**Background**
Ground handlers are short of drivers for the short, repeated runs between baggage hall and stand. They need an autonomous baggage tug that pulls their existing carts. In winter the same machine should carry and drive small snow implements, so that it earns its keep all year.

**Goals**
- Pull 4.5 kN at the tow pin to start a 6 t train of unbraked carts; travel at 12 km/h with carts and 25 km/h alone.
- Stop from either speed within 10 m on a dry, level apron.
- Work 16 hours at a mean load of 8 kW without a stop for energy. Installed power: 26 kW.
- Lift 200 kg at the rear linkage and drive implements at 540 rpm.
- See people in its path and stop for them, to PL d. Stop controls on all four sides and by radio, also to PL d.
- Show people on foot what it is about to do.

**Constraints**
- At most 2.5 m long with the linkage raised, 1.55 m wide with the wheels straight, 2.0 m high and 1,500 kg with fuel.
- Outer front wheel turns within a 4.5 m radius.
- All wheels stay on the ground with one on an 80 mm cable ramp.
- Nothing above 120 V DC, so that the operators' mechanics may service it.
- Cart eyes are up to 45 mm thick, take a 30 mm pin and stand 350 to 380 mm above the ground. Handlers couple them by hand.
- Implements follow ISO 730 category 1 narrow and ISO 500 type 1 (35 mm, six splines).
- Outdoors all year: rain, spray, de-icing fluid.
- 100 a year. A middle-priced product: uptime counts for more than the last saving.
- The maker builds small work vehicles. It has ordinary cutting, forming, welding, machining and painting shops, and buys castings, forgings, mouldings, drivelines and electronics from the trade.

---

## What 4.5 kN asks of the tyres

I take 1,300 kg, half on each axle: 3.2 kN a wheel. With 2% rolling resistance, the tug needs 4.5 + 0.26 = 4.76 kN at the tyres to start a train. On wet paving at a grip of 0.4 that takes at least 4,760 / (0.4 × 9.81) = 1,210 kg, so a much lighter tug would slip.

Other cases:
- Steering at standstill: 0.7 × 3.2 kN × √(0.2²/8 + 0.14²) m = 350 N m a wheel.
- 200 kg on the linkage brings the rear axle to about 9.4 kN.
- Mean work: 8 kW × 16 h = 128 kWh.

## Where the energy and the grip come from

| Choice | Alternative | Why it loses |
|---|---|---|
| Diesel generator with a 5.8 kWh buffer battery | Battery only | At 62 kg for 5.8 kWh, 128 kWh weighs about 1,370 kg |
| Four driven wheels | Rear drive only | The rear axle, at 7.9 kN while pulling, needs a grip of 0.60 |
| Steered front wheels | Skid steering | 0.7 × 12.75 kN × 1.1 m / 2 = 4.9 kN m asks 4.1 kN of each side, against 1.8 rated and 4.2 peak |
| Rocking rear axle | Both axles rigid | With one wheel on a ramp, another lifts |

The engine drives only a generator, so no shafts run to the wheels. The bus is 96 V. A brake chopper holds it to 112 V when the battery can't take what the motors return, up to 27 kW for 10 s.

## Four equal corners

Each wheel has a 17 N m motor (40 peak) and a 24:1 reducer. At 94% efficiency that is 384 N m rated and 902 peak. On a 425 mm tyre, four give 3.6 kN without pause and 8.5 kN for 10 s. The reducer is rated at 1,000 N m. A fifth motor of the same kind, on 7:1, turns the take-off at 3,780 / 7 = 540 rpm.

The hub shaft runs in two opposed 32010 taper bearings. A side force of 0.6 × 3.2 kN at the tyre puts 816 N m on them. Over 40 mm between their middles that is 20 kN, plus 6.5 kN from the wheel's weight, against a static capacity near 90 kN. The kingpins use the same bearing.

The hub's flange covers the housing screws, which go into the reducer. The hub therefore goes on last, when nothing can back up the shaft's end against a press. It slides onto splines and a pilot with 0.04 mm of play, and an M40 nut clamps it.

Spring brakes sit on the motors' tails: 35 N m in front, 8 at the rear. Together they hold 2 × 43 × 24 / 0.425 = 4.86 kN.

## Steering under a low shell

A ball screw actuator turns a bell crank, and two tie rods take the motion to the knuckles. The inner wheel reaches 25° and the outer about 20°. At full lock the two wheels' 350 N m ask 476 N m of the crank. The actuator's 6 kN on a 98 mm arm gives 590; its rated 4 kN gives only 393. Turning at standstill therefore uses peak force. The wing and the shell's lower edge are cut back for the steered tyre.

## Uneven ground without springs

The rear axle is a folded channel on a 40 mm pin. It swings 6° each way, and its polyurethane buffers touch at 4.3°. An 80 mm ramp asks 3.8°. The tyres are the only springing.

## Tow jaw, linkage and take-off

The jaw stands level although the chassis is raked. Its 80 mm gap is centred 367 mm above the ground, which leaves the highest eyes 4 mm to spare. The tyres flatten under load and their lugs are 27 mm deep, so a fixed jaw would come to sit too low. Slots in its back let it rise by 40 mm: it is set to 367 mm on the loaded tyres, and again before they have worn by 4 mm. With 4.5 kN in the middle of the 30 mm pin, bending is 4,500 × 96 / 4 = 108 N m, or 41 MPa. A sensor in the throat sees the eye, and the safety controller then enforces 12 km/h.

The lift is worst near the ground: 1,962 N × 420 mm × cos 33° / 79 mm = 8.7 kN at the actuator, plus the links' own weight. It is rated at 12 kN.

## Plate and tube for a hundred a year

Pressing or casting tools would be spread over too few machines. Most pieces are cut flat, folded and welded, so the shell has plain facets. Bores that must line up are finished after welding.

| Pieces | Material | Process |
|---|---|---|
| Rails 80 × 60 × 4, cross tube | S355 | sawn, drilled |
| Hanger, rear plate, knuckles, beam plates, levers, jaw | S355 | laser, some folded, welded |
| Wheel discs, 12 mm | S355 | laser |
| Hubs, hub shafts, tow pin | 42CrMo4 | turned; splines broached or hobbed |
| Pivot and lift pins | hardened shaft steel | ends turned, ground |
| Bushes | phosphor bronze | turned |
| Shell skins, hood, roof, 2 mm | DC01 | laser, folded |
| Vented doors, 2 mm | DC01 | turret punch |
| Shell frame, 30 × 30 × 3 | S235 | sawn, welded |
| Nose, belly pan, battery tray | S235 | laser, folded |
| Tank | aluminium 5052 | laser, folded, TIG welded |
| Face panes | polycarbonate | routed, on foam tape |
| Lidar wedge | ASA | printed |

With 800 kg spread over the 1.1 m wheelbase and a threefold jolt, each rail carries 1.6 kN m: about 75 MPa at a rivet-nut hole. The hole's notch and fatigue at the welds aren't in that sum and must be worked out before release.

The tank measures 394 × 293 × 574 mm inside, or 66 litres. At 0.35 l/kWh the 16 hours take 45.

## Bought parts and the stop chain

Engine, generator, motors, reducers, actuators, inverters, rims with tyres, lidars and cameras are bought. The safety controller reads four stop buttons and a radio receiver through two channels each. It drops the inverters' enables, the contactors and the engine's stop valve separately. People are seen by cameras, lidars and an ordinary computer. Two LED boards behind the front window form one matrix that shows the tug's intentions.

## Cables that follow the wheels

Front motor cables are last tied under the wing's grommet and hang from there in a loop to the knuckle. The rear ones hang in a slack bow across the axle's swing. Coolant passes the six inverters in series and returns to its own core ahead of the radiator.

## Build and service order

1. Weld the frame; hang the front beam, steering and knuckles.
2. Raise the rear axle and push in its pin; fit take-off, lift and jaw.
3. Raise tank and belly pan; lower the electrical shelf, engine, radiator and inverter rack.
4. Lower the finished shell and bolt it to the wings.
5. Raise the traction battery on its tray, then fit nose, doors and wheels. With the tug on its tyres, set the jaw's height and tighten its bolts.

Each door comes off with four screws. With the nose off, the battery is let down on a lifting table. A hub comes off without a puller.

## Check against the brief

| Target | Verdict |
|---|---|
| 4.5 kN at the pin | Met: 4.76 kN needed, 8.5 kN for 10 s, at a grip of 0.37 if the drive is shared by axle load |
| 12 km/h with carts | Met on the level: 1.4 kN needed at 2% rolling resistance, 3.6 rated |
| 25 km/h alone | Missed as the tyres wear: 25.2 on the free tyre radius, 23.6 with the lugs gone, less as the tyre flattens. With 13 mm of flattening too, the wheel motors must reach about 4,150 rpm, not 3,780; then to be tested |
| Stop in 10 m, dry | To be tested: without rolling resistance the spring brakes take 8.4 m with 6 t and 6.5 m alone, which leaves about 0.5 s to react |
| 16 h at 8 kW | To be tested: 45 of 66 litres by estimate |
| 26 kW installed | Met at the engine; the generator passes on 24 kW |
| Lift 200 kg | Met with the load at the links' ends: about 9 of 12 kN at the worst place |
| 540 rpm | Met: 3,780 / 7 = 540 |
| See people, to PL d | **Missed**: detection isn't safety-rated |
| Stops on four sides and by radio, PL d | Fitted; the whole chain's PL d to be worked out to ISO 13849-1, and the chain to be tested |
| Show intentions | To be tested with people ahead; those beside and behind get only the beacon and the horn, and turn signals for them have still to be added |
| Length, width, height | Met: 2.27 m of 2.5 with links raised, 1.40 m of 1.55, 1.77 m of 2.0 |
| 1,500 kg | Not shown: 1,300 kg is assumed. Pieces, cables and a full tank (about 55 kg of fuel) are to be summed, and the tug weighed |
| 4.5 m turning radius | Met: about 3.7 m |
| 80 mm ramp | Met: 3.8° of 6° |
| 120 V | To be tested with a full battery: 96 V, limited at 112 V up to 27 kW, but at 25 km/h the motors can return 4 × 40 N m × 396 rad/s = 63 kW. The battery's limits, sent by CAN, must hold the inverters to what battery and chopper can take |
| Cart eyes | To be tested: with the jaw set to height, a 45 mm eye fits from 350 to 384 mm; its 40 mm of travel makes up for bald lugs and 13 mm of flattening; coupling by hand is to be tried with handlers |
| Implement standards | Mating sizes met: 401 mm between the lower balls, 35 mm stub; heights and clearances, also between a drive shaft and the raised tow pin, to be tested |
| Weather | To be tested |
| Cost | Not costed |

Weak spots:
- Until a safety-rated scanner is added, the tug may only run trials, in lanes kept free of people or under supervision.
- The front wheels do most of the spring braking, so wet and icy stops need trials.
- The links reach 2.38 m as they pass level.
- Without springs, rough ground at 25 km/h will shake the load and the sensors.
- Soft or worn tyres put the highest cart eyes out of the jaw's reach until it is set anew.
- The engine's exhaust is a hazard in the baggage hall. The battery alone lasts at most 43 minutes at 8 kW; a control that stops the engine indoors has still to be added.

Besides the changes named above, one more is missing from the model below, and the tug can't be released without it: outdoor scanners rated to PL d for each direction of travel, which act on the safety controller. Their protective field must cover the whole stopping distance, so a reach under 10 m costs speed. To be worked out are their places, with a clear view low over the ground, and the speed that their reach allows with and without carts.

design.py (build123d, millimetres) builds the pieces and their assembly, and ends with product, the parts list, where each made piece names the folder of its shop programs. Its other words: bodies: what moves as one, the first standing still; joins: how the copies of a body hold; joints: a tree, each at 0 in the pose drawn; stops: copies that meet at the end of a range; loops: pins that close a linkage; couples: gears, screws, belts and cables; rolls: how it runs on the floor; cables: drawn only; order: each copy with the way it comes from, and how far; show: about six seconds of the product at work; along: threaded on before the wire is fixed; yearly: how many are made in a year; spec: the ratings, loads, sizes and flows of such a product; drives: what moves each axis; tools: tool points with their payload. Part 1 of 6:

FILE: design.py
import math

from build123d import *


# Driverless series-hybrid tractor, used as a baggage tug.
# Chassis sizes are (x, u, w): x to the left of the middle, u back from the shell's front lower corner, w up from its lower edge.
# The chassis stands raked nose up; BODY puts it on its wheels.

# ---- Wheels
TRACK, TYRE_R, LUGS = 1200, 425, 18
FRONT_AXLE, REAR_AXLE = (685, -395), (1782, -313)
SPIN = (35, 0, 20, 42)
RIM_R, BEAD_R, WELL_R = 278, 254, 230  # 20 inch rim
DISC_T, RIM_LUG_T, DISC_TIP, DISC_FLAT, RIM_BOLT_R, RIM_BOLT_GAP = 12, 8, 222, 110, 206, 56
WHEEL_PCD, WHEEL_PILOT = 160, 115  # wheel face: six M14 on 160

# ---- Corner drive, along the wheel's axis from the hub's face
HUB_D, HUB_FLANGE, HUB_FRONT, HUB_FLOOR, HUB_PILOT, HUB_PILOT_END = 190, -18, 20, 12, 48, -25
HUB_PLAY = 0.04  # the hub slides onto the shaft's pilot and splines with assembly paste, and its nut then clamps it
BEARING_D, BEARING_OD, BEARING_T, BEARING_FIT = 50, 80, 20, 0.03  # ISO 355 taper roller bearing 32010: its cone is as wide as the whole
SEAL_D, SEAL_OD, SEAL_T = 62, 85, 10
OUTER_BEARING, INNER_BEARING = -32, -92
HOUSING_D, HOUSING_NOSE, HOUSING_FLANGE_D, HOUSING_FLANGE, SHOULDER_D = 104, -20, 180, -66, 73
CARRIER_OUT, CARRIER_IN, CARRIER_W, CARRIER_TOP, CARRIER_LOW = -80, -100, 224, 100, -114
DRIVE_PILOT, DRIVE_PCD, SHAFT_END, HUB_RECESS_D = 100, 150, -142, 76  # the hub nut's socket, 68 across, goes into the recess
SPLINE_MODULE, SPLINE_ANGLE, SPLINE_SHIFT, SPLINE_PLAY = 1.25, 20, 0.8, 0.04  # involute spline JIS D 2001 (NF E 22-141), flank centred
SPLINE_TIP, SPLINE_HUB_ROOT, SPLINE_ROOT = 0.9, 1, SPLINE_SHIFT - 1.25  # modules from the pitch circle, which is the hub's bore; the hob leaves the shaft's root 0.45 deeper
HUB_SPLINE, DRIVE_SPLINE = (34, -12, 8), (30, SHAFT_END, -119)  # teeth, from, to: 45 x 34 x 1.25 and 40 x 30 x 1.25; 54 and 60 MPa on the flanks at peak torque
REDUCER_D, REDUCER_L, MOTOR_D, MOTOR_L, BRAKE_D, BRAKE_L, EAR_R = 176, 90, 190, 120, 124, 45, 110
WHEEL_RATIO, PTO_RATIO, MOTOR_RATED, MOTOR_PEAK, MOTOR_RPM = 24, 7, 17, 40, 3780
FRONT_BRAKE, REAR_BRAKE = 35, 8  # N m at the motor: a stop is 0.37 g, and asks the same grip of both axles
BRAKE_KJ, TOWING_KMH = 25, 12
SOCKET_Z, MOTOR_PLUG_D, MOTOR_PLUG_R = -75, 44, 135

# ---- Steering
KINGPIN_X, KNUCKLE_T, ARM_T, INNER_LOCK = 460, 20, 15, 25
BEAM, BEAM_WALL, BEAM_TOP_T, BEAM_LOW_T, BEAM_END_R, BEAM_TOP = 70, 5, 10, 15, 64, -185
BOSS_H, RING_H, CAP_T, CAP_PCD, HUB_NUT_H, KINGPIN_NUT_H = 114, 14, 6, 92, 12, 13
KINGPIN_PLAY, KINGPIN_WAIST_D, SEAT_LAND = 0.04, 49.5, 4  # the seats are f7: the pin slides through its cones by hand, and its nut then clamps them
BALL, BALL_W, BLOCK_D, BLOCK_H = (340, 490), -469, 45, 22
STUD_D, STUD_TAPER, STUD_THREAD, STUD_NUT_H, NUT_WAY_D = 20, 0.1, (16, 1.5), 16, 35  # taper 1:10
CRANK_U, CRANK_BALL, CRANK_LEVER, STEER_ANCHOR = 545, (30, 710), 120, (110, 960)
TIE_D, TIE_END, TIE_SHANK, JAM_NUT_H, TIE_SET = 26, 45, 42, 9, 4  # toe is set by whole turns of a rod end, 0.4 degrees each
STEER_DROP, ANCHOR_W, ANCHOR_BACK = 39, 80, 30

# ---- Pins in bronze bushes, and eyes in clevises
PIN_D, PIN_PLAY, PIN_CAP_D, PIN_CAP_PCD = 40, 0.05, 84, 64
BUSH_OD, BUSH_L, BUSH_FLANGE_D, BUSH_FLANGE_T, SLEEVE_D, SLEEVE_BORE, END_PLAY = 48, 40, 62, 5, 65, 45, 1
BUSH_TIGHT, BUSH_CLOSING = 0.08, 0.06  # the bore closes as the bush is pressed in
EYE_D, EYE_T, EAR_T, EYE_PLAY, WASHER_T = 20, 20, 15, 1, 3
LINK_PIN_D, LINK_EAR_T, LINK_GAP, LINK_BALL, LINK_RING_D, LINK_SHANK = 22, 16, 36, (44, 35, 22.4), 64, 50  # ISO 730 category 1 ball: diameter, width, bore
CLEVIS_HEAD_H, KNURL_L, CLIP_T, CLIP_GROOVE, CLIP_PLAY = 5, 8, 1.2, 0.5, 0.6  # DIN 471 rings: thickness, groove depth, and from the ear

# ---- Frame
RAIL_X, RAIL_W, RAIL_H, RAIL_WALL, RAIL_LOW, RAIL_FRONT = 240, 60, 80, 4, -165, 130
FRONT_PLATE_T, HANGER_T, HANGER_GAP, CROSS_U, EARTH_U = 10, 16, 238, 845, 960
RIVET_NUT = {6: (9, 14), 8: (11, 16)}  # thread: hole, length
WING_T, WING_TOP, WING_OUT, WING_LOW = 4, 15, 430, -120
CHANNEL_T, CHANNEL_TOP, CHANNEL_LOW, ROCK, BUFFER_D, BUFFER_H = 8, 108, -58, 6, 40, 20  # at the end of the swing a buffer is squeezed by a quarter
PAD_T, AXLE_BOLT_X, AXLE_BOLT_U, MOUNT_PAD_T, MOUNT_H, MOUNT_U = 45, 180, 90, 15, 40, (1110, 1500)

# ---- Lift, take-off and tow jaw
LIFT_AXIS, LINK_PIVOT, LIFT_ANCHOR = (1985, 150), (1955, -300), (1700, -35)
LIFT_UP, LIFT_SWING, LIFT_ARM, LIFT_LEVER, LEVER_UP, LINK_L = 46, 75, 220, 100, -33, 420
LINK_X, LINK_SWAY = 218, 8  # ISO 730 category 1 narrow: 401 between the balls, which come down to 195 above the ground
CHEEK_X, CHEEK_T, CHAIN_X, CHAIN_AT, RAM_SEAT_U = 262, 20, 345, 310, (1640, 1760)
TOP_PIVOT, TOP_LINK_L, TOP_LINK_D, TOP_STOWED, TOP_STOP, TOP_EAR_H = (2060, 65), 360, 36, 90, 45, 65
TOP_BALL, TOP_PIN_D = (38, 44, 19.3), 19  # ISO 730 category 1 upper hitch point: the ball's diameter, width and bore, and its pin
TOP_RING_D, TOP_SHANK_D, TOP_GAP, TOP_SWAY = 54, 22, 48, 10  # the lower links' sway asks 9.3 degrees
ROD_D, ROD_TUBE_D, ROD_TUBE_END, ROD_PIN_D, FLOAT = 22, 34, 270, 12, 80  # the lift rods telescope, so that an implement follows the ground by 150
PLUNGER_D, PLUNGER_PIN, PLUNGER_STROKE, LATCH_STROKE = 20, 10, 10, 30
REST_PIN_D, REST_PIN_L, REST_PLAY, REST_NOTCH = 3, 20, 0.2, 1  # the latch bolt's cross pin: drawn back and given a quarter turn, it rests in a notch
PTO_W, PTO_END, PTO_HOLE_D, REAR_PLATE_TOP = -95, 95, DRIVE_PILOT + 0.4, 110
GUARD_X, GUARD_TOP, GUARD_L = 143, 125, 160  # ISO 500 type 1 master shield, 81 past the stub
JAW_W, JAW_GAP, JAW_T, JAW_REACH, JAW_X, JAW_OVERHANG, THROAT = -360, 80, 16, 180, 100, 40, 50  # a drawbar eye 45 thick pitches and rolls 20 degrees in it
JAW_RISE = 40  # drawn at its lowest, the jaw is raised in its slots as the tyres flatten and wear
LIP_T, LIP_L, LIP_FLARE, THROAT_T = 8, 45, 30, 6
SENSOR_D, SENSOR_L, SENSOR_SET_BACK = 18, 50, 1  # it looks out of the throat at the drawbar's eye, which can't strike it
TOW_PIN_D, TOW_HEAD_D, TOW_HEAD_H, TOW_STEM_D, TOW_HANDLE = 30, 56, 22, 24, (12, 100, 72)  # handle: diameter, length, height

# ---- Shell: corners of its inner face
SKIN_X, SKIN_T, SEAM, CREASE_R = 433, 2, 2, 8
SHOULDER, PEAK, TAIL = (SKIN_X, 33, 390), (SKIN_X, 766, 536), (SKIN_X, 1762, 536)
BROW_TOP, ROOF_TOP, BROW_CORNER = (203, -47, 658), (133, 924, 740), (226, -45)
SKIN_HEEL = (1964, 50)
DOOR_FRONT, DOOR_MID, DOOR_REAR, DOOR_TAIL, DOOR_FOOT, DOOR_LOW, DOOR_TOP = 151, 769, 1026, 1693, 1907, 383, 509
FLAP_U, FLAP_W, PULL, DOOR_HOLE_D = 800, 353, 12, 7
TYRE_RELIEF, HOOK_U, HOOK_W, HOOK_DROP, HOOK_PLAY, DOOR_LOW_SCREW_U = (739, 920), (330, 630, 1200, 1560), 30, 10, 4, 1470
VENT_SLOT, VENT_PITCH, VENT_ROWS, VENT_W = (13, 5), (18, 14), 13, 246
FRONT_VENT, REAR_VENT = (465, 32), (1365, 34)  # middle, columns
BUTTON_AT, BUTTON_WINDOW, ISOLATOR_AT, KEY_AT, CATCHES = (907, 246), (185, 143), (940, 405), (855, 390), [(825, 428), (998, 428), (912, 366)]
TUBE, TUBE_WALL, TUBE_R = 30, 3, 4
POST_U, SILL_U, TOP_TUBE_W, FRONT_POST_TOP = (166, 745, 1071, 1682), (60, 1880), 465, 378
SILL_SLEEVE_D, SILL_SLEEVE_WALL = 16, 2
SILL_BOLT_U, SWITCH_SCREW_W, FACE_SCREW_W, SWITCH_T = (300, 1180, 1560), (160, 410), (130, 270), 3
RIB_T, RIB_DEPTH, STAY_X, STAY_W = 3, 60, 85, (615, 650)
TAIL_PIPE_AT, FILLER_PORT, REAR_BUTTON_AT, REAR_DOME_AT = (-366, 230), (360, 130), (360, 260), (360, 370)  # on the rear cover

# ---- Face and nose
FACE_U, FACE_LEAN, FACE_H, FACE_X, BROW_BEND, BROW_H, PANE_T = 5, 5, 393, 432, 20, 274, 4
TAPE_T, TAPE_W = 2, 15  # double-sided acrylic foam: it holds and seals the panes, and lets them grow on the steel
WINDOW_X, WINDOW_LOW, WINDOW_TOP, GRILLE_X, GRILLE_KNEE, GRILLE_TOP = 388, 10, 387, 317, 300, 364
CAMERA_AT, PORT_D, LAMP_AT, BAR_AT, LAMP_WINDOW = (197, 78), 74, (143, 202), 183, (440, 79)
BROW_DEPTH, DISPLAY_DEPTH, DISPLAY_W, DISPLAY_H, DISPLAY_MID, CAMERA_BAR_T = 62, 47, 600, 330, 200, 8
TRAY_RIM, TRAY_LIP, TRAY_FRAME_T, GASKET_T, GASKET_GAP, SPACER_OD = 22, 5, 3, 3, 2, 8  # the foam is squeezed by a third, down to its spacers
LIGHT_BOARD, LIGHT_BOARD_X, LIGHT_HOLES, BOARD_T, STANDOFF_H = (276, 280), 140, (168, 176), 1.6, 25
NOSE_T, NOSE_LINE, CHEEK_TOP_X, CHEEK_LEAN = 3, ((7, -2), (58, -212), (222, -412)), 431, 6.2
NOSE_BUTTON_S, NOSE_PORT_D, NOSE_BUTTON_DEPTH, NOSE_BRACKET_T, NOSE_HOLES_X = -113, 115, 48, 10, 295
NOSE_TONGUE = (22, 13)  # stands up in the button's port
HORN_AT, HORN_D, HORN_H = (100, 200), 90, 40  # behind the left grille

# ---- Roof sensors, back from the front edge of the hood or of the rear roof
MAST_S, MAST_PITCH, MAST_POST, MAST_H, MAST_PLATE_T, BEACON_S, ANTENNA_S, REAR_ANTENNA_S = 160, 110, 40, 137, 6, 571, 750, 700
WEDGE_S, WEDGE_TILT, WEDGE_H, PEDESTAL_H = 44, 25, 26, 38
MAST_FOOT_X, MAST_FOOT_T, GLAND_HOLE_D, DOME_GLAND, ANTENNA_GLAND = 170, 4, 12.3, -45, 35
LINK_ANTENNA_S, LINK_ANTENNA, LINK_STUD_D = 330, (130, 50), 22  # on the rear roof, under the ridge's line: diameter and height

# ---- Power unit and electrics
CRANK_W, ENGINE_U, RADIATOR_U = 95, 1050, 1640
TANK_U, TANK_X, TANK_LOW, TANK_TOP, TANK_T, FILLER_AT = (1020, 1600), 200, -425, -129, 3, (-168, 1555)
PICKUP_AT, BREATHER_AT, TANK_DRAIN_AT = (40, 1560), (165, 1060), (0, 1560)  # the rake makes the rear of the floor lowest, and the front of the lid highest
TANK_BAFFLE_U, BAFFLE_CORNER, TANK_PORT_D, DRAIN_WAY_D = (1255, 1490), 30, 12, 42
FILLER_D, FILLER_WALL, FILLER_L, FILLER_SLOPE, PICKUP_BOSS_D, PICKUP_BOSS_H = 38, 3, 70, 40, 32, 24
PAN_T, PAN_LIP, PAN_SCREW_U, PAN_SCREW_W, MAT_T, STRAP_U, STRAP_X, DRAIN_AT = 3, 70, (1050, 1310, 1575), -142, 5, (1160, 1450), 236, (-236, 1070)
TANK_PAD, PAD_SQUEEZE = (40, 25), 1
BATTERY_U, BATTERY_LOW, BATTERY_SIZE, TRAY_T = 326, -255, (400, 290, 395), 4
RACK_U, RACK_X, RACK_TOP, RACK_T, RACK_FOOT = (200, 680), 285, 300, 5, 340
SHELF_U, SHELF_T, BULKHEAD_U, BULKHEAD_T, BULKHEAD_TOP, BULKHEAD_FLANGE = (505, 785), 4, 800, 2, 520, 34
SHIM_T, SHIM_SIZE = 5, 30  # the shell comes down with this much room on each side of the bulkhead; shims of 3 to 7 then fill it
RADIATOR_X, RADIATOR_H, RADIATOR_DEPTH, FANS = 325, 420, 64, [(152, 212), (-152, 212)]
WING_PORT_D, BULKHEAD_PORT_D, SHELF_PORT_D, ROOF_PORT_D, GROMMET_WALL, GROMMET_LIP = 66, 76, 46, 26, 3, 2
INVERTER_SIZE, INVERTER_HOLES, SOCKET_W, SOCKET_H, PORT_H, INVERTER_FOOT, CLINCH_HOLE_D = (200, 170, 75), (170, 140), 26, 24, 38, 10, 8.7


# ---------------------------------------------------------------- Helpers
def polar(r, degrees, about=(0, 0)):
    return about[0] + r * math.cos(math.radians(degrees)), about[1] + r * math.sin(math.radians(degrees))


def ring(pcd, count, first=0):
    return [polar(pcd / 2, first + k * 360 / count) for k in range(count)]


def grid(dx, dy, about=(0, 0)):
    return [(about[0] + i * dx / 2, about[1] + j * dy / 2) for i in (1, -1) for j in (-1, 1)]


def both(*points):
    """The points, and their mirror images across x = 0 in the opposite order: a symmetric outline."""
    return [*points, *[(-p[0], *p[1:]) for p in reversed(points)]]


def heading(a, b):
    return math.degrees(math.atan2(b[1] - a[1], b[0] - a[0]))


def outline(corners, mode=Mode.ADD):
    """A polygon in the open sketch; a corner (x, y, r) is rounded."""
    face = Face(Wire.make_polygon([c[:2] for c in corners]))
    for x, y, r in (c for c in corners if len(c) == 3):
        face = face.fillet_2d(r, [face.vertices().sort_by_distance((x, y, 0))[0]])
    add(face, mode=mode)


def lever(r0, r1, length, angle):
    """In the open sketch: a circle at the origin, one so far away in that direction, and the web between their tangents."""
    turn, tip = math.degrees(math.acos((r0 - r1) / length)), polar(length, angle)
    outline([polar(r0, angle - turn), polar(r1, angle - turn, tip), polar(r1, angle + turn, tip), polar(r0, angle + turn)])
    Circle(r0)
    with Locations(tip):
        Circle(r1)


def holes(points, d):
    with Locations(*points):
        Circle(d / 2, mode=Mode.SUBTRACT)


def perforation(points, w, h):
    """Many rectangular holes, as inner wires for a face."""
    return [Wire.make_polygon([(x + i * w / 2, y + j * h / 2) for i, j in ((-1, -1), (-1, 1), (1, 1), (1, -1))]) for x, y in points]


def drill(plane, points, d, depth):
    """Holes into the open part, down from a plane."""
    with BuildSketch(plane) as sketch:
        with Locations(*points):
            Circle(d / 2)
    extrude(sketch.sketch, amount=-depth, mode=Mode.SUBTRACT)


def window(plane, at, w, h, r, depth):
    with BuildSketch(plane) as sketch:
        with Locations(at):
            RectangleRounded(w, h, r)
    extrude(sketch.sketch, amount=-depth, mode=Mode.SUBTRACT)


def block(w, h, z0, z1, at=((0, 0),), r=0, plane=Plane.XY, mode=Mode.ADD):
    with BuildSketch(plane.offset(z0)) as sketch:
        with Locations(*at):
            RectangleRounded(w, h, r) if r else Rectangle(w, h)
    extrude(sketch.sketch, amount=z1 - z0, mode=mode)


def boss(d, z0, z1, at=((0, 0),), plane=Plane.XY, sides=0, mode=Mode.ADD):
    """A round boss, or one with flats d apart."""
    with BuildSketch(plane.offset(z0)) as sketch:
        with Locations(*at):
            RegularPolygon(d / 2, sides, major_radius=False) if sides else Circle(d / 2)
    extrude(sketch.sketch, amount=z1 - z0, mode=mode)


def half_section(corners):
    """(r, z) corners as a sketch to revolve about Z."""
    with BuildSketch(Plane.XZ) as sketch:
        outline(corners)
    return sketch.sketch


def lead_ins(corners):
    """Chamfers each corner (r, z, c) of a turned section by c."""
    out = []
    for k, p in enumerate(corners):
        if len(p) == 2:
            out.append(p)
        else:
            out += [polar(p[2], heading(p, q), p) for q in (corners[k - 1], corners[(k + 1) % len(corners)])]
    return half_section(out)


def tube_section(plane, w, h, wall, r):
    with BuildSketch(plane) as sketch:
        RectangleRounded(w, h, r)
        RectangleRounded(w - 2 * wall, h - 2 * wall, r - wall, mode=Mode.SUBTRACT)
    return sketch.sketch


def folded(facets, t, r, toward):
    """Sheet of thickness t, folded with inside radius r where two facets share an edge.
    The facets are corners on one face of the sheet; the metal lies on the side of the first that `toward` points to."""
    facets = [[Vector(p) for p in f] for f in facets]
    normal = lambda f: sum(((a - f[0]).cross(b - f[0]) for a, b in zip(f[1:], f[2:])), Vector()).normalized()
    spot = lambda f, p: next((k for k, q in enumerate(f) if (q - p).length < 1e-6), None)
    if normal(facets[0]).dot(Vector(toward)) < 0:
        facets[0].reverse()
    folds = []
    for j, f in enumerate(facets[1:], 1):
        i, a, b = next((i, a, b) for i, g in enumerate(facets[:j]) for a, b in zip(g, g[1:] + g[:1]) if None not in (spot(f, a), spot(f, b)))
        if (spot(f, a) + 1) % len(f) == spot(f, b):
            f.reverse()
        folds.append((i, j, a, b))
    trimmed, zones = [list(f) for f in facets], []
    for i, j, a, b in folds:
        along, n, m = (b - a).normalized(), normal(facets[i]), normal(facets[j])
        turn = math.atan2(n.cross(m).dot(along), n.dot(m))
        radius = r if turn > 0 else r + t
        back, spans = radius * math.tan(abs(turn) / 2), []
        for k in (i, j):
            f, span = facets[k], []
            for p, q in ((a, b), (b, a)):
                at = spot(f, p)
                edge = f[(2 * at - spot(f, q)) % len(f)] - p
                trimmed[k][at] = p + edge * (back / edge.cross(along).length)
                span.append((trimmed[k][at] - a).dot(along))
            spans.append(span)
        start, end = max(s[0] for s in spans), min(s[1] for s in spans)
        root = a + n.cross(along) * back
        wall = Face(Wire.make_polygon([root + along * start, root + along * end, root + along * end + n * t, root + along * start + n * t]))
        axis = Axis(root - n * math.copysign(radius, turn), along * math.copysign(1, turn))
        zones.append(Solid.revolve(wall, math.degrees(abs(turn)), axis))
    flats = [Solid.extrude(Face(Wire.make_polygon(f)), normal(g) * t) for f, g in zip(trimmed, facets)]
    return flats[0].fuse(*zones, *flats[1:], tol=1e-4)


def strip(line, y0, y1):
    """Facets of a section whose corners (x, z) run from y0 to y1."""
    return [[(a[0], y0, a[1]), (b[0], y0, b[1]), (b[0], y1, b[1]), (a[0], y1, a[1])] for a, b in zip(line, line[1:])]


def spline(teeth, inside=False):
    """Corners of a spline: the shaft's as hobbed, or the hub's."""
    m, pitch = SPLINE_MODULE, SPLINE_MODULE * teeth / 2
    radii = [pitch + k * m for k in ((0, SPLINE_HUB_ROOT / 2, SPLINE_HUB_ROOT) if inside else (SPLINE_ROOT, SPLINE_TIP / 4, SPLINE_TIP))]
    thick = m * (math.pi / 2 + 2 * SPLINE_SHIFT * math.tan(math.radians(SPLINE_ANGLE))) - SPLINE_PLAY * (not inside)
    base = pitch * math.cos(math.radians(SPLINE_ANGLE))
    involute = lambda r: math.tan(math.acos(min(1, base / r))) - math.acos(min(1, base / r))
    half = lambda r: math.degrees(thick / (2 * pitch) + involute(pitch) - involute(r))
    return [polar(r, 360 * k / teeth + s * half(r)) for k in range(teeth) for s in (-1, 1) for r in radii[::-s]]


def spline_bore(teeth):
    return SPLINE_MODULE * teeth / 2


def spline_tip(teeth):
    return SPLINE_MODULE * (teeth / 2 + SPLINE_TIP)


def level(w):
    return Plane.XY.offset(w)


def side(x):
    """Sketch x is u, sketch y is w; faces left."""
    return Plane.YZ.offset(x)


def cross(u):
    """Sketch x is x, sketch y is w; faces forward."""
    return Plane.XZ.offset(-u)


def knuckle_turn(crank):
    """The left knuckle's angle when the bell crank has turned by that angle."""
    kingpin, pivot = (KINGPIN_X, FRONT_AXLE[0]), (0, CRANK_U)
    tip = polar(math.dist(pivot, CRANK_BALL), heading(pivot, CRANK_BALL) + crank, pivot)
    arm, reach, rod = math.dist(kingpin, BALL), math.dist(kingpin, tip), math.dist(BALL, CRANK_BALL)
    angle = heading(kingpin, tip) + math.degrees(math.acos((arm**2 + reach**2 - rod**2) / (2 * arm * reach))) - heading(kingpin, BALL)
    return (angle + 180) % 360 - 180


# ---------------------------------------------------------------- Sizes that follow
ORIGIN, SIDES = [(0, 0)], (1, -1)  # left, right
RAKE = heading(FRONT_AXLE, REAR_AXLE)
BODY = Pos(0, -math.dist(FRONT_AXLE, REAR_AXLE) / 2, TYRE_R) * Rot(X=-RAKE) * Pos(0, -FRONT_AXLE[0], -FRONT_AXLE[1])
FRONT = BODY * Pos(0, *FRONT_AXLE) * Rot(X=RAKE) * Pos(0, -FRONT_AXLE[0], -FRONT_AXLE[1])  # the front axle is set level, so that its kingpins stand plumb
RAIL_TOP, RAIL_IN, RAIL_OUT = RAIL_LOW + RAIL_H, RAIL_X - RAIL_W / 2, RAIL_X + RAIL_W / 2
HANGER_U, REAR_PLATE_U = REAR_AXLE[0] - HANGER_GAP / 2, REAR_AXLE[0] + HANGER_GAP / 2
REAR_FACE, PIN_L = REAR_PLATE_U + HANGER_T, HANGER_GAP + 2 * HANGER_T
BEAM_SEAT = BEAM_TOP + BEAM_TOP_T
BEAM_LOW = BEAM_TOP - BEAM - BEAM_LOW_T
KNUCKLE_LOW = FRONT_AXLE[1] + CARRIER_TOP
BOSS_LOW = KNUCKLE_LOW + KNUCKLE_T + 2
LOW_BEARING, TOP_BEARING = KNUCKLE_LOW + KNUCKLE_T + RING_H, BOSS_LOW + BOSS_H - KINGPIN_NUT_H - 3
SPACER_L, KINGPIN_SPACER_L = OUTER_BEARING - INNER_BEARING - 2 * BEARING_T, TOP_BEARING - LOW_BEARING - 2 * BEARING_T  # as long as the cups' backs are apart
ARM_TOP, ENCODER_TOP = FRONT_AXLE[1] + CARRIER_LOW, BOSS_LOW + BOSS_H + CAP_T + 16
BALL_DROP = BALL_W - ARM_TOP  # from a ball's middle to the plate under its block
CRANK_TOP, CRANK_LOW = BEAM_LOW - END_PLAY - BUSH_FLANGE_T, BEAM_SEAT - PIN_L + BUSH_FLANGE_T
EYE_GAP = EYE_T + 2 * EYE_PLAY
EYE_GRIP, LINK_GRIP, TOP_GRIP = EYE_GAP + 2 * EAR_T, LINK_GAP + 2 * LINK_EAR_T, TOP_GAP + 2 * EAR_T  # over both ears of a clevis
STEER_EYE_W = BEAM_LOW - STEER_DROP
STEER_EARS = (STEER_EYE_W + EYE_GAP / 2, STEER_EYE_W - EYE_GRIP / 2)  # their undersides
CRANK_SWING = next(a / 10 for a in range(600) if knuckle_turn(-a / 10) >= INNER_LOCK)
STEER_L = math.dist(STEER_ANCHOR, (CRANK_LEVER, CRANK_U))
STEER_RANGE = [math.dist(STEER_ANCHOR, polar(CRANK_LEVER, a, (0, CRANK_U))) - STEER_L for a in (CRANK_SWING, -CRANK_SWING)]
TIE_START = TIE_END + TIE_SET + JAM_NUT_H
TIE_L = math.dist(BALL, CRANK_BALL) - 2 * TIE_START
ROCK_SLEEVE_L, LIFT_SLEEVE_L = (gap - END_PLAY - 2 * BUSH_FLANGE_T for gap in (HANGER_GAP, 2 * CHEEK_X))
LEVER_TIP, ARM_TIP, LINK_EYE = polar(LIFT_LEVER, LEVER_UP, LIFT_AXIS), polar(LIFT_ARM, LIFT_UP, LIFT_AXIS), polar(LIFT_ARM, LIFT_UP, LINK_PIVOT)
LIFT_L = math.dist(LIFT_ANCHOR, LEVER_TIP)
LIFT_STROKE = LIFT_L - math.dist(LIFT_ANCHOR, polar(LIFT_LEVER, LEVER_UP - LIFT_SWING, LIFT_AXIS))
LIFT_ROD_L = math.dist(LIFT_AXIS, LINK_PIVOT)
LINK_EARS = (LINK_X + LINK_GAP / 2, LINK_X - LINK_GRIP / 2)  # their inboard faces
TOP_STOP_AT, PLUNGER_AT = (polar(TOP_SHANK_D / 2 + r, TOP_STOWED + turn, polar(TOP_STOP, TOP_STOWED, TOP_PIVOT)) for r, turn in ((5.05, 90), (PLUNGER_PIN / 2 + 0.5, -90)))
GUARD_EDGE = (REAR_FACE + GUARD_L, PTO_W + GUARD_TOP + NOSE_T)
TOP_SWING = TOP_STOWED - heading(TOP_PIVOT, GUARD_EDGE) - math.degrees(math.asin(TOP_SHANK_D / 2 / math.dist(TOP_PIVOT, GUARD_EDGE)))
TUBE_X, TUBE_IN, SILL_W = SKIN_X - TUBE / 2, SKIN_X - TUBE, WING_TOP + TUBE / 2
FLANGE_X = TUBE_IN - SWITCH_T - SHIM_T - BULKHEAD_T  # inside the bulkhead's side flanges
FRONT_SCREW_W = FRONT_POST_TOP - 16
BRACE_FROM, BRACE_TO = (POST_U[0] + TUBE / 2, FRONT_SCREW_W - 2), (POST_U[1] - TUBE / 2, TOP_TUBE_W)
BRACE_SLOPE = heading(BRACE_FROM, BRACE_TO)
ENGINE_FOOT = RAIL_TOP + MOUNT_PAD_T + MOUNT_H
PAN_FLOOR, PAD_GAP = TANK_LOW - MAT_T, MAT_T - PAD_SQUEEZE
PAN_U, LID_TOP = (TANK_U[0] - PAD_GAP, TANK_U[1] + PAD_GAP), TANK_TOP + RACK_T
RADIATOR_W, BAFFLE_U, RIB_U = WING_TOP + BULKHEAD_T, POST_U[3] - TUBE / 2, POST_U[0] - TUBE / 2
FACE = Pos(0, FACE_U, 0) * Rot(X=90 - FACE_LEAN)  # z out of the face plate's front, y up
BROW_ON_FACE = Pos(0, FACE_H, 0) * Rot(X=BROW_BEND)
BROW = FACE * BROW_ON_FACE
NOSE = Pos(0, *NOSE_LINE[0]) * Rot(X=heading(NOSE_LINE[1], NOSE_LINE[0]))  # the inner face of the nose's upper facet
ROOF = Pos(0, *BROW_TOP[1:]) * Rot(X=heading(BROW_TOP[1:], ROOF_TOP[1:])) * Pos(0, 0, SKIN_T)
REAR_ROOF = Pos(0, *ROOF_TOP[1:]) * Rot(X=heading(ROOF_TOP[1:], TAIL[1:])) * Pos(0, 0, SKIN_T)
COVER_FOOT = (REAR_PLATE_U - 2, REAR_PLATE_TOP + 3)
HOOD_NORMAL = (Vector(PEAK) - Vector(BROW_TOP)).cross(Vector(ROOF_TOP) - Vector(BROW_TOP)).normalized()
BROW_KNEE = (*BROW_CORNER, BROW_TOP[2] - (HOOD_NORMAL.X * (BROW_CORNER[0] - BROW_TOP[0]) + HOOD_NORMAL.Y * (BROW_CORNER[1] - BROW_TOP[1])) / HOOD_NORMAL.Z)
WEDGE_TOP = Pos(0, 0, WEDGE_H) * Rot(X=WEDGE_TILT)

# Hole patterns that two pieces share
WHEEL_BOLTS, DRIVE_SCREWS, MOTOR_SCREWS = ring(WHEEL_PCD, 6), ring(DRIVE_PCD, 6), ring(2 * EAR_R, 4, 45)
RIM_BOLTS = [polar(s * RIM_BOLT_GAP / 2, a + 90, polar(RIM_BOLT_R, a)) for a in range(0, 360, 90) for s in SIDES]
CAP_SCREWS, PIN_CAP_SCREWS = ring(CAP_PCD, 3, 60), ring(PIN_CAP_PCD, 2)
AXLE_BOLTS = grid(2 * AXLE_BOLT_X, 2 * AXLE_BOLT_U)
JAW_BOLTS, NOSE_BOLTS = grid(240, 80, (0, JAW_RISE / 2)), grid(600, 100, (0, -120))
TRAY_SCREWS, BATTERY_SCREWS = grid(2 * RAIL_X, 220, (0, BATTERY_U)), grid(300, 180)
SHELF_SCREWS, RACK_BOLTS = grid(2 * RAIL_X, 230, (0, sum(SHELF_U) / 2)), grid(636, 420, (0, sum(RACK_U) / 2))
BULKHEAD_SCREWS, RADIATOR_SCREWS = [(x, CROSS_U) for x in (-170, 0, 170)], grid(610, 36)
FLANGE_BOLTS, STAY_BOLTS = [(BULKHEAD_U - 18, w) for w in (200, 360)], both((STAY_X - 30, sum(STAY_W) / 2))
STRAP_BOLTS = [(s * STRAP_X, u) for u in STRAP_U for s in SIDES]
GENERATOR_SCREWS, ENGINE_FEET, FLANGE_SCREWS = ring(333.4, 8, 22.5), [(s * RAIL_X, u) for s in SIDES for u in MOUNT_U], [(-50, 80), (50, 80)]
FRONT_DOOR_SCREWS = [(POST_U[0], SILL_W), (POST_U[1], SILL_W), (POST_U[0], FRONT_SCREW_W), (POST_U[1], TOP_TUBE_W)]
REAR_DOOR_SCREWS = [(POST_U[2], SILL_W), (POST_U[2], TOP_TUBE_W), (DOOR_LOW_SCREW_U, SILL_W), (POST_U[3], TOP_TUBE_W)]
SWITCH_SCREWS = [(u, w) for u in POST_U[1:3] for w in SWITCH_SCREW_W]
MAST_SCREWS, LIDAR_SCREWS, BEACON_SCREWS = grid(MAST_PITCH, MAST_PITCH), ring(70, 3, 90), ring(60, 2)
WEDGE_SCREWS, DOME_SCREWS, ISOLATOR_SCREWS, FILLER_SCREWS = ring(94, 2), ring(48, 2), ring(84, 2), ring(84, 3, 90)
LAMP_SCREWS, BAR_SCREWS, CAMERA_SCREWS = ring(44, 2), ring(100, 2), ring(44, 2)
HOOD_SCREW = (0.08, 0.17)  # shares of the way from the shoulder to the brow and to the peak
SEAM_SCREWS, SEAM_EDGE = (45, 135), 20  # along the hood's rear edge from the ridge, and in from it
LAMPS, CAMERAS = both(LAMP_AT), both(CAMERA_AT)
LIGHT_BOARDS = both((LIGHT_BOARD_X, DISPLAY_MID))
FRONT_CABLE_HOLE, REAR_CABLE_HOLE, BULKHEAD_HOLES, SHELF_HOLE = (345, 860), (345, 1380), [(200, 395), (20, 395), (-160, 395)], (-170, 745)
APRON_HOLES, BAFFLE_HOLE, TAIL_PIPE_HOLE, TAIL_PORT_D = [(140, -48), (-65, -48)], (-366, 390), (366, 300), 50
HOOD_GLANDS, REAR_ROOF_GLANDS = [(0, MAST_S), (0, MAST_S + DOME_GLAND), (0, ANTENNA_S + ANTENNA_GLAND)], [(0, REAR_ANTENNA_S + ANTENNA_GLAND)]
TRAY_STUDS = [p for dx in (168, 500) for p in grid(dx, DISPLAY_H + 24)] + grid(DISPLAY_W + 26, 170)
LIGHT_SOCKET = (84, 110)  # on the back of a light board, beside a standoff
TRAY_GLANDS, TRAY_VENT = [(s * LIGHT_BOARD_X + LIGHT_SOCKET[0], LIGHT_SOCKET[1]) for s in SIDES], (0, -120)
# Electrical units: size, screw holes, and place; on the shelf or the rack's deck, if no other is named
CHOPPER = ((220, 180, 120), grid(190, 150), (-90, 610))
CONVERTER = ((160, 120, 60), ring(130, 2), (120, 575))
DISTRIBUTOR = ((160, 120, 150), ring(130, 2), (120, 712))
STEERING_CONTACTOR = ((70, 60, 60), ring(50, 2), (-10, 742))
BACKUP_BATTERY = ((100, 180, 170), ring(150, 2, 90), (-348, 1513))  # on the right wing, behind the rear door
STOP_RECEIVER = ((110, 130, 40), ring(80, 2), (70, 215))  # on the bulkhead
INERTIAL_UNIT = ((70, 50, 30), ring(50, 2), (-90, 745))
COMPUTER = ((230, 180, 85), grid(200, 150), (-150, 305))
SAFETY_CONTROLLER = ((150, 160, 50), grid(120, 130), (52, 288))
ROUTER = ((110, 130, 40), ring(80, 2), (200, 305))
CONTACTOR_BOX = ((180, 220, 120), grid(140, 190), (-180, 570))
DECK_HOLE, DECK_INVERTERS, LEG_INVERTERS = (0, 428), [(0, 565), (180, 565)], [(320, 185), (560, 185)]
# Their round plugs and glands: x, y, diameter
INVERTER_PORTS = {"bus": (0, 48, 42), "motor": (0, -48, 44), "signal A": (-70, 32, 16), "signal B": (70, 32, 16), "water A": (-70, -14, 22), "water B": (70, -14, 22)}
BATTERY_PORTS = {"plus": (140, -100, 36), "minus": (-140, -100, 36), "signal": (-20, -100, 16), "charge": (-75, -100, 24)}  # at its front edge, where a hand reaches them with the nose off
CHOPPER_PORTS, BACKUP_PORTS = {"bus": (0, 30, 40)}, {"poles": (0, -35, 28)}
BOX_PORTS = {name: (56 * (k % 3 - 1), 54 * (k // 3 - 1.5), d) for k, (name, d) in enumerate((
    ("inverter 3", 36), ("safety", 20), ("inverter 1", 36), ("inverter 4", 36), ("inverter 2", 36), ("inverter 5", 36),
    ("battery", 16), ("converter", 24), ("inverter 6", 44), ("minus", 36), ("chopper", 36), ("plus", 36)))}
SAFETY_PORTS = {name: (28 * (k % 5 - 2), 42 * (k // 5 - 1.5), 16) for k, name in enumerate((
    "steering contactor", "horn", "computer", "nose stop", "supply", "steering", "left chain",
    "right stop", "rear stop", "key", "left stop", "lift", "box", "engine", "right chain", "drawbar", "radio stop"), 3)}


def shifted(points, by):
    return [(x + by[0], y + by[1]) for x, y in points]


def hood_screws():
    """Places on the outside of the hood: by each shoulder, and along its rear edge."""
    places = []
    for s in SIDES:
        b, a, d, ridge = (Vector(s * p[0], *p[1:]) for p in (SHOULDER, BROW_KNEE, PEAK, ROOF_TOP))
        low, high, edge = (d - b).cross(a - b).normalized() * s, (d - a).cross(ridge - a).normalized() * s, (d - ridge).normalized()
        places.append(Plane(b + (a - b) * HOOD_SCREW[0] + (d - b) * HOOD_SCREW[1] + low * SKIN_T, x_dir=d - b, z_dir=low))
        places += [Plane(ridge + edge * along + edge.cross(high) * (s * SEAM_EDGE) + high * SKIN_T, x_dir=edge, z_dir=high) for along in SEAM_SCREWS]
    return places


# ---------------------------------------------------------------- Shell
def make_side_skin():
    with BuildPart() as part:
        with BuildSketch():
            front, mid, top = DOOR_FRONT - SEAM, DOOR_MID + SEAM, DOOR_TOP + SEAM
            relief = [(mid, WING_TOP), (TYRE_RELIEF[1] - 30, WING_TOP), (TYRE_RELIEF[1], 0)]  # behind the front tyre, for its full lock
            outline([(0, 0), (front, 0), (front, DOOR_LOW + SEAM), (mid, top), *relief, (DOOR_REAR - SEAM, 0), (DOOR_REAR - SEAM, FLAP_W - SEAM),
                     (FLAP_U - SEAM, FLAP_W - SEAM), (FLAP_U - SEAM, top), (DOOR_TAIL + SEAM, top), (DOOR_FOOT + SEAM, 0), SKIN_HEEL, TAIL[1:], PEAK[1:], SHOULDER[1:]])
            x, y = BUTTON_WINDOW[0] / 2, BUTTON_WINDOW[1] / 2
            outline(shifted(both((x - 22, -y), (x, 22 - y), (x, y - 4), (x - 4, y)), BUTTON_AT), Mode.SUBTRACT)
        extrude(amount=SKIN_T)
    return part.part


FRONT_DOOR = [(DOOR_FRONT, 0), (TYRE_RELIEF[0], 0), (DOOR_MID, WING_TOP), (DOOR_MID, DOOR_TOP), (DOOR_FRONT, DOOR_LOW)]
REAR_DOOR = [(DOOR_REAR, 0), (DOOR_FOOT, 0), (DOOR_TAIL, DOOR_TOP), (DOOR_REAR, DOOR_TOP)]
PULL_L = 176
FRONT_PULL = ((DOOR_FRONT, VENT_W), 90)  # middle on the door's edge, direction
REAR_PULL = ((DOOR_FOOT + (DOOR_TAIL - DOOR_FOOT) * VENT_W / DOOR_TOP, VENT_W), heading(*REAR_DOOR[1:3]))


def door(corners, vent, pull, screws):
    slots = [(vent[0] + (i - (vent[1] - 1) / 2) * VENT_PITCH[0], VENT_W + (j - (VENT_ROWS - 1) / 2) * VENT_PITCH[1]) for i in range(vent[1]) for j in range(VENT_ROWS)]
    with BuildSketch() as blank:
        outline(corners)
        with Locations(pull[0]):
            Rectangle(PULL_L, 2 * PULL, rotation=pull[1], mode=Mode.SUBTRACT)
        holes(screws, DOOR_HOLE_D)
    face = blank.sketch.face()
    with BuildPart() as part:
        extrude(Face(face.outer_wire(), face.inner_wires() + perforation(slots, *VENT_SLOT)), amount=SKIN_T, dir=(0, 0, 1), clean=False)
    return part.part


def make_front_door():
    return door(FRONT_DOOR, FRONT_VENT, FRONT_PULL, FRONT_DOOR_SCREWS)


def make_rear_door():
    return door(REAR_DOOR, REAR_VENT, REAR_PULL, REAR_DOOR_SCREWS)


def make_door_hook():  # a door hangs on two, over the tube behind it, until it is tipped out and lifted
    x = -TUBE - HOOK_PLAY
    with BuildPart() as part:
        add(folded(strip([(0, 0), (x, 0), (x, -HOOK_DROP)], -HOOK_W / 2, HOOK_W / 2), SKIN_T, SKIN_T, (0, 0, 1)))
    return part.part


def make_switch_flap():
    with BuildPart() as part:
        with BuildSketch():
            rear = DOOR_REAR - SEAM
            outline([(FLAP_U, FLAP_W, 3), (rear, FLAP_W), (rear, FLAP_W + 20), (rear - PULL, FLAP_W + 20), (rear - PULL, DOOR_TOP - 22), (rear, DOOR_TOP - 22), (rear, DOOR_TOP), (FLAP_U, DOOR_TOP, 3)])
        extrude(amount=SKIN_T)
    return part.part


def flipped(facet):
    return [(-x, u, w) for x, u, w in facet]


def seen_from(frame, facets):
    return [[(frame.inverse() * Pos(*p)).position for p in facet] for facet in facets]


def make_hood():
    upper, lower = [BROW_TOP, BROW_KNEE, PEAK, ROOF_TOP], [BROW_KNEE, SHOULDER, PEAK]
    with BuildPart() as part:
        add(folded(seen_from(ROOF, [both(BROW_TOP, ROOF_TOP), upper, lower, flipped(upper), flipped(lower)]), SKIN_T, CREASE_R, (0, 0, 1)))
        drill(Plane.XY, [*shifted(MAST_SCREWS, (0, MAST_S)), (0, ANTENNA_S)], 9, SKIN_T)
        drill(Plane.XY, [*shifted(BEACON_SCREWS, (0, BEACON_S)), *shifted(WEDGE_SCREWS, (0, WEDGE_S))], 5.5, SKIN_T)
        drill(Plane.XY, [(0, BEACON_S)], ROOF_PORT_D, SKIN_T)  # cable ways
        drill(Plane.XY, HOOD_GLANDS, GLAND_HOLE_D, SKIN_T)
        for place in hood_screws():
            drill(Plane(ROOF.inverse() * Location(place)), [(0, 0)], 6.6, SKIN_T)
    return part.part


def make_hood_rib():  # carries the hood, the mast and the brow on the front posts
    on_edge = lambda a, b, u=RIB_U - RIB_T: tuple(a[k] + (b[k] - a[k]) * (u - a[1]) / (b[1] - a[1]) for k in (0, 2))
    shoulder, knee, ridge = on_edge(SHOULDER, PEAK), on_edge(BROW_KNEE, PEAK), on_edge(BROW_TOP, ROOF_TOP)
    foot, under = FRONT_POST_TOP - 60, ridge[1] - MAST_FOOT_T / math.cos(math.radians(heading(BROW_TOP[1:], ROOF_TOP[1:])))
    half = [(TUBE_IN + 4, foot), (SKIN_X - 1, foot), (SKIN_X - 1, shoulder[1] + 0.5), (*knee, 12), (*ridge, 12), (MAST_FOOT_X + 2, ridge[1]), (MAST_FOOT_X + 2, under)]
    inner = [(ridge[0] - 25, STAY_W[0] - 10, 30), (knee[0] - RIB_DEPTH * 0.7, knee[1] - RIB_DEPTH * 0.7, 30), (TUBE_IN - 30, shoulder[1] - 25, 30)]
    with BuildPart() as part:
        with BuildSketch():
            outline(both(*inner, *half))
            holes(STAY_BOLTS, DOOR_HOLE_D)
            holes(both((hood_screws()[0].origin.X, hood_screws()[0].origin.Z)), 48)  # clears the harness saddles
        extrude(amount=RIB_T)
    return part.part


def make_rear_roof():
    wing = [ROOF_TOP, PEAK, TAIL]
    with BuildPart() as part:
        add(folded(seen_from(REAR_ROOF, [both(ROOF_TOP, TAIL), wing, flipped(wing)]), SKIN_T, CREASE_R, (0, 0, 1)))
        drill(Plane.XY, [(0, REAR_ANTENNA_S)], 9, SKIN_T)
        drill(Plane.XY, REAR_ROOF_GLANDS, GLAND_HOLE_D, SKIN_T)
        drill(Plane.XY, [(0, LINK_ANTENNA_S)], LINK_STUD_D + 0.5, SKIN_T)
    return part.part


def make_rear_cover():  # the radiator's air leaves by its slots, too narrow for a finger
    height = math.dist(COVER_FOOT, TAIL[1:])
    with BuildPart() as part:
        with BuildSketch():
            outline(both((SKIN_X, 0), (SKIN_X, height)))
            with Locations((0, height / 2 + 10)), GridLocations(150, 18, 4, 20):
                Rectangle(134, 10, mode=Mode.SUBTRACT)
            holes([TAIL_PIPE_AT, FILLER_PORT], TAIL_PORT_D)
            holes(shifted(FILLER_SCREWS, FILLER_PORT), 5.5)
            holes([REAR_BUTTON_AT], 22.3)  # IEC 60947-5-1 panel hole
            holes([REAR_DOME_AT], 16)
            holes(shifted(DOME_SCREWS, REAR_DOME_AT), 4.5)
        extrude(amount=SKIN_T)
    return part.part


def make_radiator_baffle():  # keeps the fans' hot air from coming back round the radiator
    x, low, top = RADIATOR_X + 3, WING_TOP + 3, RADIATOR_W + RADIATOR_H + 3
    with BuildPart() as part:
        with BuildSketch():
            outline(both((x, top), (x, low), (TUBE_IN, low), (TUBE_IN, TAIL[2] + 16)))
            holes([TAIL_PIPE_HOLE], TAIL_PORT_D)
            holes([BAFFLE_HOLE], ROOF_PORT_D)
        extrude(amount=SKIN_T)
    return part.part


def make_antenna_pedestal():
    with BuildPart() as part:
        with BuildSketch():
            Circle(127 / 2)
            Circle(127 / 2 - 3, mode=Mode.SUBTRACT)
        extrude(amount=PEDESTAL_H)
    return part.part


def make_sill():
    with BuildPart() as part:
        extrude(tube_section(cross(SILL_U[1]), TUBE, TUBE, TUBE_WALL, TUBE_R), amount=SILL_U[1] - SILL_U[0])
        drill(side(TUBE / 2), [(u, 0) for u, w in FRONT_DOOR_SCREWS + REAR_DOOR_SCREWS if w == SILL_W], RIVET_NUT[6][0], TUBE_WALL)
        drill(level(TUBE / 2), [(0, u) for u in SILL_BOLT_U], SILL_SLEEVE_D + 0.25, TUBE)
    return part.part


def make_sill_sleeve():  # takes the bolt's squeeze off the tube
    with BuildPart() as part:
        with BuildSketch():
            Circle(SILL_SLEEVE_D / 2)
            holes([(0, 0)], SILL_SLEEVE_D - 2 * SILL_SLEEVE_WALL)
        extrude(amount=TUBE)
    return part.part


def make_top_tube():
    with BuildPart() as part:
        extrude(tube_section(cross(POST_U[3] + TUBE / 2), TUBE, TUBE, TUBE_WALL, TUBE_R), amount=POST_U[3] - POST_U[1] + TUBE)
        drill(side(TUBE / 2), [(u, 0) for u in POST_U[1:]], RIVET_NUT[6][0], TUBE_WALL)
    return part.part

def make_front_post():
    with BuildPart() as part:
        extrude(tube_section(level(WING_TOP + TUBE), TUBE, TUBE, TUBE_WALL, TUBE_R), amount=FRONT_POST_TOP - WING_TOP - TUBE)
        drill(side(TUBE / 2), [(0, FRONT_SCREW_W)], RIVET_NUT[6][0], TUBE_WALL)
        drill(side(TUBE_WALL - TUBE / 2), [(0, w) for w in FACE_SCREW_W], RIVET_NUT[6][0], TUBE_WALL)
    return part.part


def make_post():
    with BuildPart() as part:
        extrude(tube_section(level(WING_TOP + TUBE), TUBE, TUBE, TUBE_WALL, TUBE_R), amount=TOP_TUBE_W - SILL_W - TUBE)
        drill(side(TUBE_WALL - TUBE / 2), [(0, w) for w in SWITCH_SCREW_W], RIVET_NUT[6][0], TUBE_WALL)
    return part.part


def make_brace():  # mitred to stand between two posts
    length = math.dist(BRACE_FROM, BRACE_TO)
    lean = (0, *polar(1, -BRACE_SLOPE))
    with BuildPart() as part:
        extrude(tube_section(cross(length + TUBE), TUBE, TUBE, TUBE_WALL, TUBE_R), amount=length + 2 * TUBE)
        split(bisect_by=Plane((0, 0, 0), z_dir=lean), keep=Keep.TOP)
        split(bisect_by=Plane((0, length, 0), z_dir=lean), keep=Keep.BOTTOM)
    return part.part


def make_roof_tube():
    with BuildPart() as part:
        extrude(tube_section(Plane.YZ, TUBE, TUBE, TUBE_WALL, TUBE_R), amount=TUBE_IN, both=True)
    return part.part


def make_switch_plate():
    with BuildPart() as part:
        with BuildSketch():
            front, rear = POST_U[1] - TUBE / 2, POST_U[2] + TUBE / 2
            outline([(front, 110, 5), (rear, 110, 5), (rear, 446, 5), (front, 446, 5)])
            holes(SWITCH_SCREWS + CATCHES, DOOR_HOLE_D)
            holes([BUTTON_AT, KEY_AT], 22.3)  # IEC 60947-5-1 panel hole
            holes(FLANGE_BOLTS, CLINCH_HOLE_D)
            holes([ISOLATOR_AT], 30)
            holes(shifted(ISOLATOR_SCREWS, ISOLATOR_AT), 5.5)
        extrude(amount=SWITCH_T)
    return part.part


# ---------------------------------------------------------------- Face
GRILLE = [(GRILLE_X + 1, WINDOW_LOW), (WINDOW_X - 1, WINDOW_LOW), (WINDOW_X - 1, GRILLE_TOP - 2), (GRILLE_X + 1, GRILLE_KNEE - 1)]
WINDOW = both((GRILLE_X, WINDOW_LOW), (GRILLE_X, GRILLE_KNEE, 6), (WINDOW_X, GRILLE_TOP + 2), (WINDOW_X, WINDOW_TOP))
TRIM = [(WINDOW_X + 4, WINDOW_LOW), (FACE_X, WINDOW_LOW), (FACE_X, WINDOW_TOP), (WINDOW_X + 4, WINDOW_TOP)]
VISOR = both((392, 16, 5), (292, 137, 12))


def make_face_plate():
    on_brow = lambda x, y: tuple((BROW_ON_FACE * Pos(x, y, 0)).position)
    lower = both((FACE_X, 2, 0), (FACE_X, FACE_H, 0))
    brow = both((FACE_X, FACE_H, 0), on_brow(BROW_CORNER[0] - 2, BROW_H - 15), on_brow(BROW_TOP[0] - 2, BROW_H))
    with BuildPart() as part:
        add(folded([lower, brow], SKIN_T, SKIN_T, (0, 0, -1)))
        window(Plane.XY, (0, DISPLAY_MID), DISPLAY_W - 30, DISPLAY_H - 30, 8, SKIN_T)
        for s in SIDES:
            window(Plane.XY, (s * (GRILLE_X + WINDOW_X) / 2, 160), 50, 270, 6, SKIN_T)
        window(Plane(BROW_ON_FACE), (0, LAMP_AT[1]), *LAMP_WINDOW, 14, SKIN_T)
        drill(Plane(BROW_ON_FACE), CAMERAS, PORT_D, SKIN_T)
        drill(Plane.XY, shifted(TRAY_STUDS, (0, DISPLAY_MID)), 5, SKIN_T)
    return part.part


def make_display_window():
    with BuildPart() as part:
        with BuildSketch():
            outline(WINDOW)
        extrude(amount=PANE_T)
    return part.part


def make_face_trim():
    with BuildPart() as part:
        with BuildSketch():
            outline(TRIM)
        extrude(amount=PANE_T)
    return part.part


def make_visor():
    with BuildPart() as part:
        with BuildSketch():
            outline(VISOR)
            holes(CAMERAS, PORT_D)
        extrude(amount=PANE_T)
    return part.part


def make_window_tape():
    with BuildPart() as part:
        with BuildSketch():
            outline(WINDOW)
            offset(amount=-TAPE_W, mode=Mode.SUBTRACT)
        extrude(amount=TAPE_T)
    return part.part


def make_trim_tape():
    with BuildPart() as part:
        with BuildSketch():
            outline(TRIM)
        extrude(amount=TAPE_T)
    return part.part


def make_visor_tape():
    with BuildPart() as part:
        with BuildSketch():
            outline(VISOR)
            offset(amount=-TAPE_W, mode=Mode.SUBTRACT)
            with Locations(*CAMERAS):
                Circle(PORT_D / 2 + TAPE_W)
            holes(CAMERAS, PORT_D)
        extrude(amount=TAPE_T)
    return part.part


def make_grille():
    pitch, hole = 8, 5
    slope = (GRILLE_TOP - GRILLE_KNEE) / (WINDOW_X - GRILLE_X)
    spots = [(x, y) for x in range(GRILLE_X + 11, WINDOW_X - 8, pitch) for y in range(WINDOW_LOW + 10, GRILLE_TOP, pitch) if y < GRILLE_KNEE - 12 + slope * (x - GRILLE_X)]
    with BuildPart() as part:
        extrude(Face(Wire.make_polygon(GRILLE), perforation(spots, hole, hole)), amount=SKIN_T, dir=(0, 0, 1), clean=False)
    return part.part


TRAY_MOUTH = -SKIN_T - GASKET_GAP - TRAY_FRAME_T


def make_display_tray():  # welded tight to its ends and its frame; it comes off from behind with the light boards
    x, y, z = DISPLAY_W / 2, DISPLAY_H / 2, -DISPLAY_DEPTH
    line = [(-y, TRAY_MOUTH), (-y, z), (y, z), (y, TRAY_MOUTH)]
    with BuildPart() as part:
        add(folded([[(-x, *a), (-x, *b), (x, *b), (x, *a)] for a, b in zip(line, line[1:])], SKIN_T, SKIN_T, (0, -1, 0)))
        drill(level(z), [p for s in SIDES for p in grid(*LIGHT_HOLES, (s * LIGHT_BOARD_X, 0))], 4.2, SKIN_T)
        drill(level(z), [*TRAY_GLANDS, TRAY_VENT], GLAND_HOLE_D, SKIN_T)
    return part.part


def make_tray_end():
    y = DISPLAY_H / 2 + SKIN_T
    with BuildPart() as part:
        with BuildSketch():
            outline(both((y, -DISPLAY_DEPTH - SKIN_T, 2 * SKIN_T), (y, TRAY_MOUTH)))
        extrude(amount=SKIN_T)
    return part.part


def tray_ring(hole, t):
    with BuildPart() as part:
        with BuildSketch():
            RectangleRounded(DISPLAY_W + 2 * (TRAY_RIM + SKIN_T), DISPLAY_H + 2 * TRAY_RIM, 8)
            RectangleRounded(DISPLAY_W - 2 * TRAY_LIP, DISPLAY_H - 2 * TRAY_LIP, 5, mode=Mode.SUBTRACT)
            holes(TRAY_STUDS, hole)
        extrude(amount=t)
    return part.part


def make_tray_frame():
    return tray_ring(5.5, TRAY_FRAME_T)
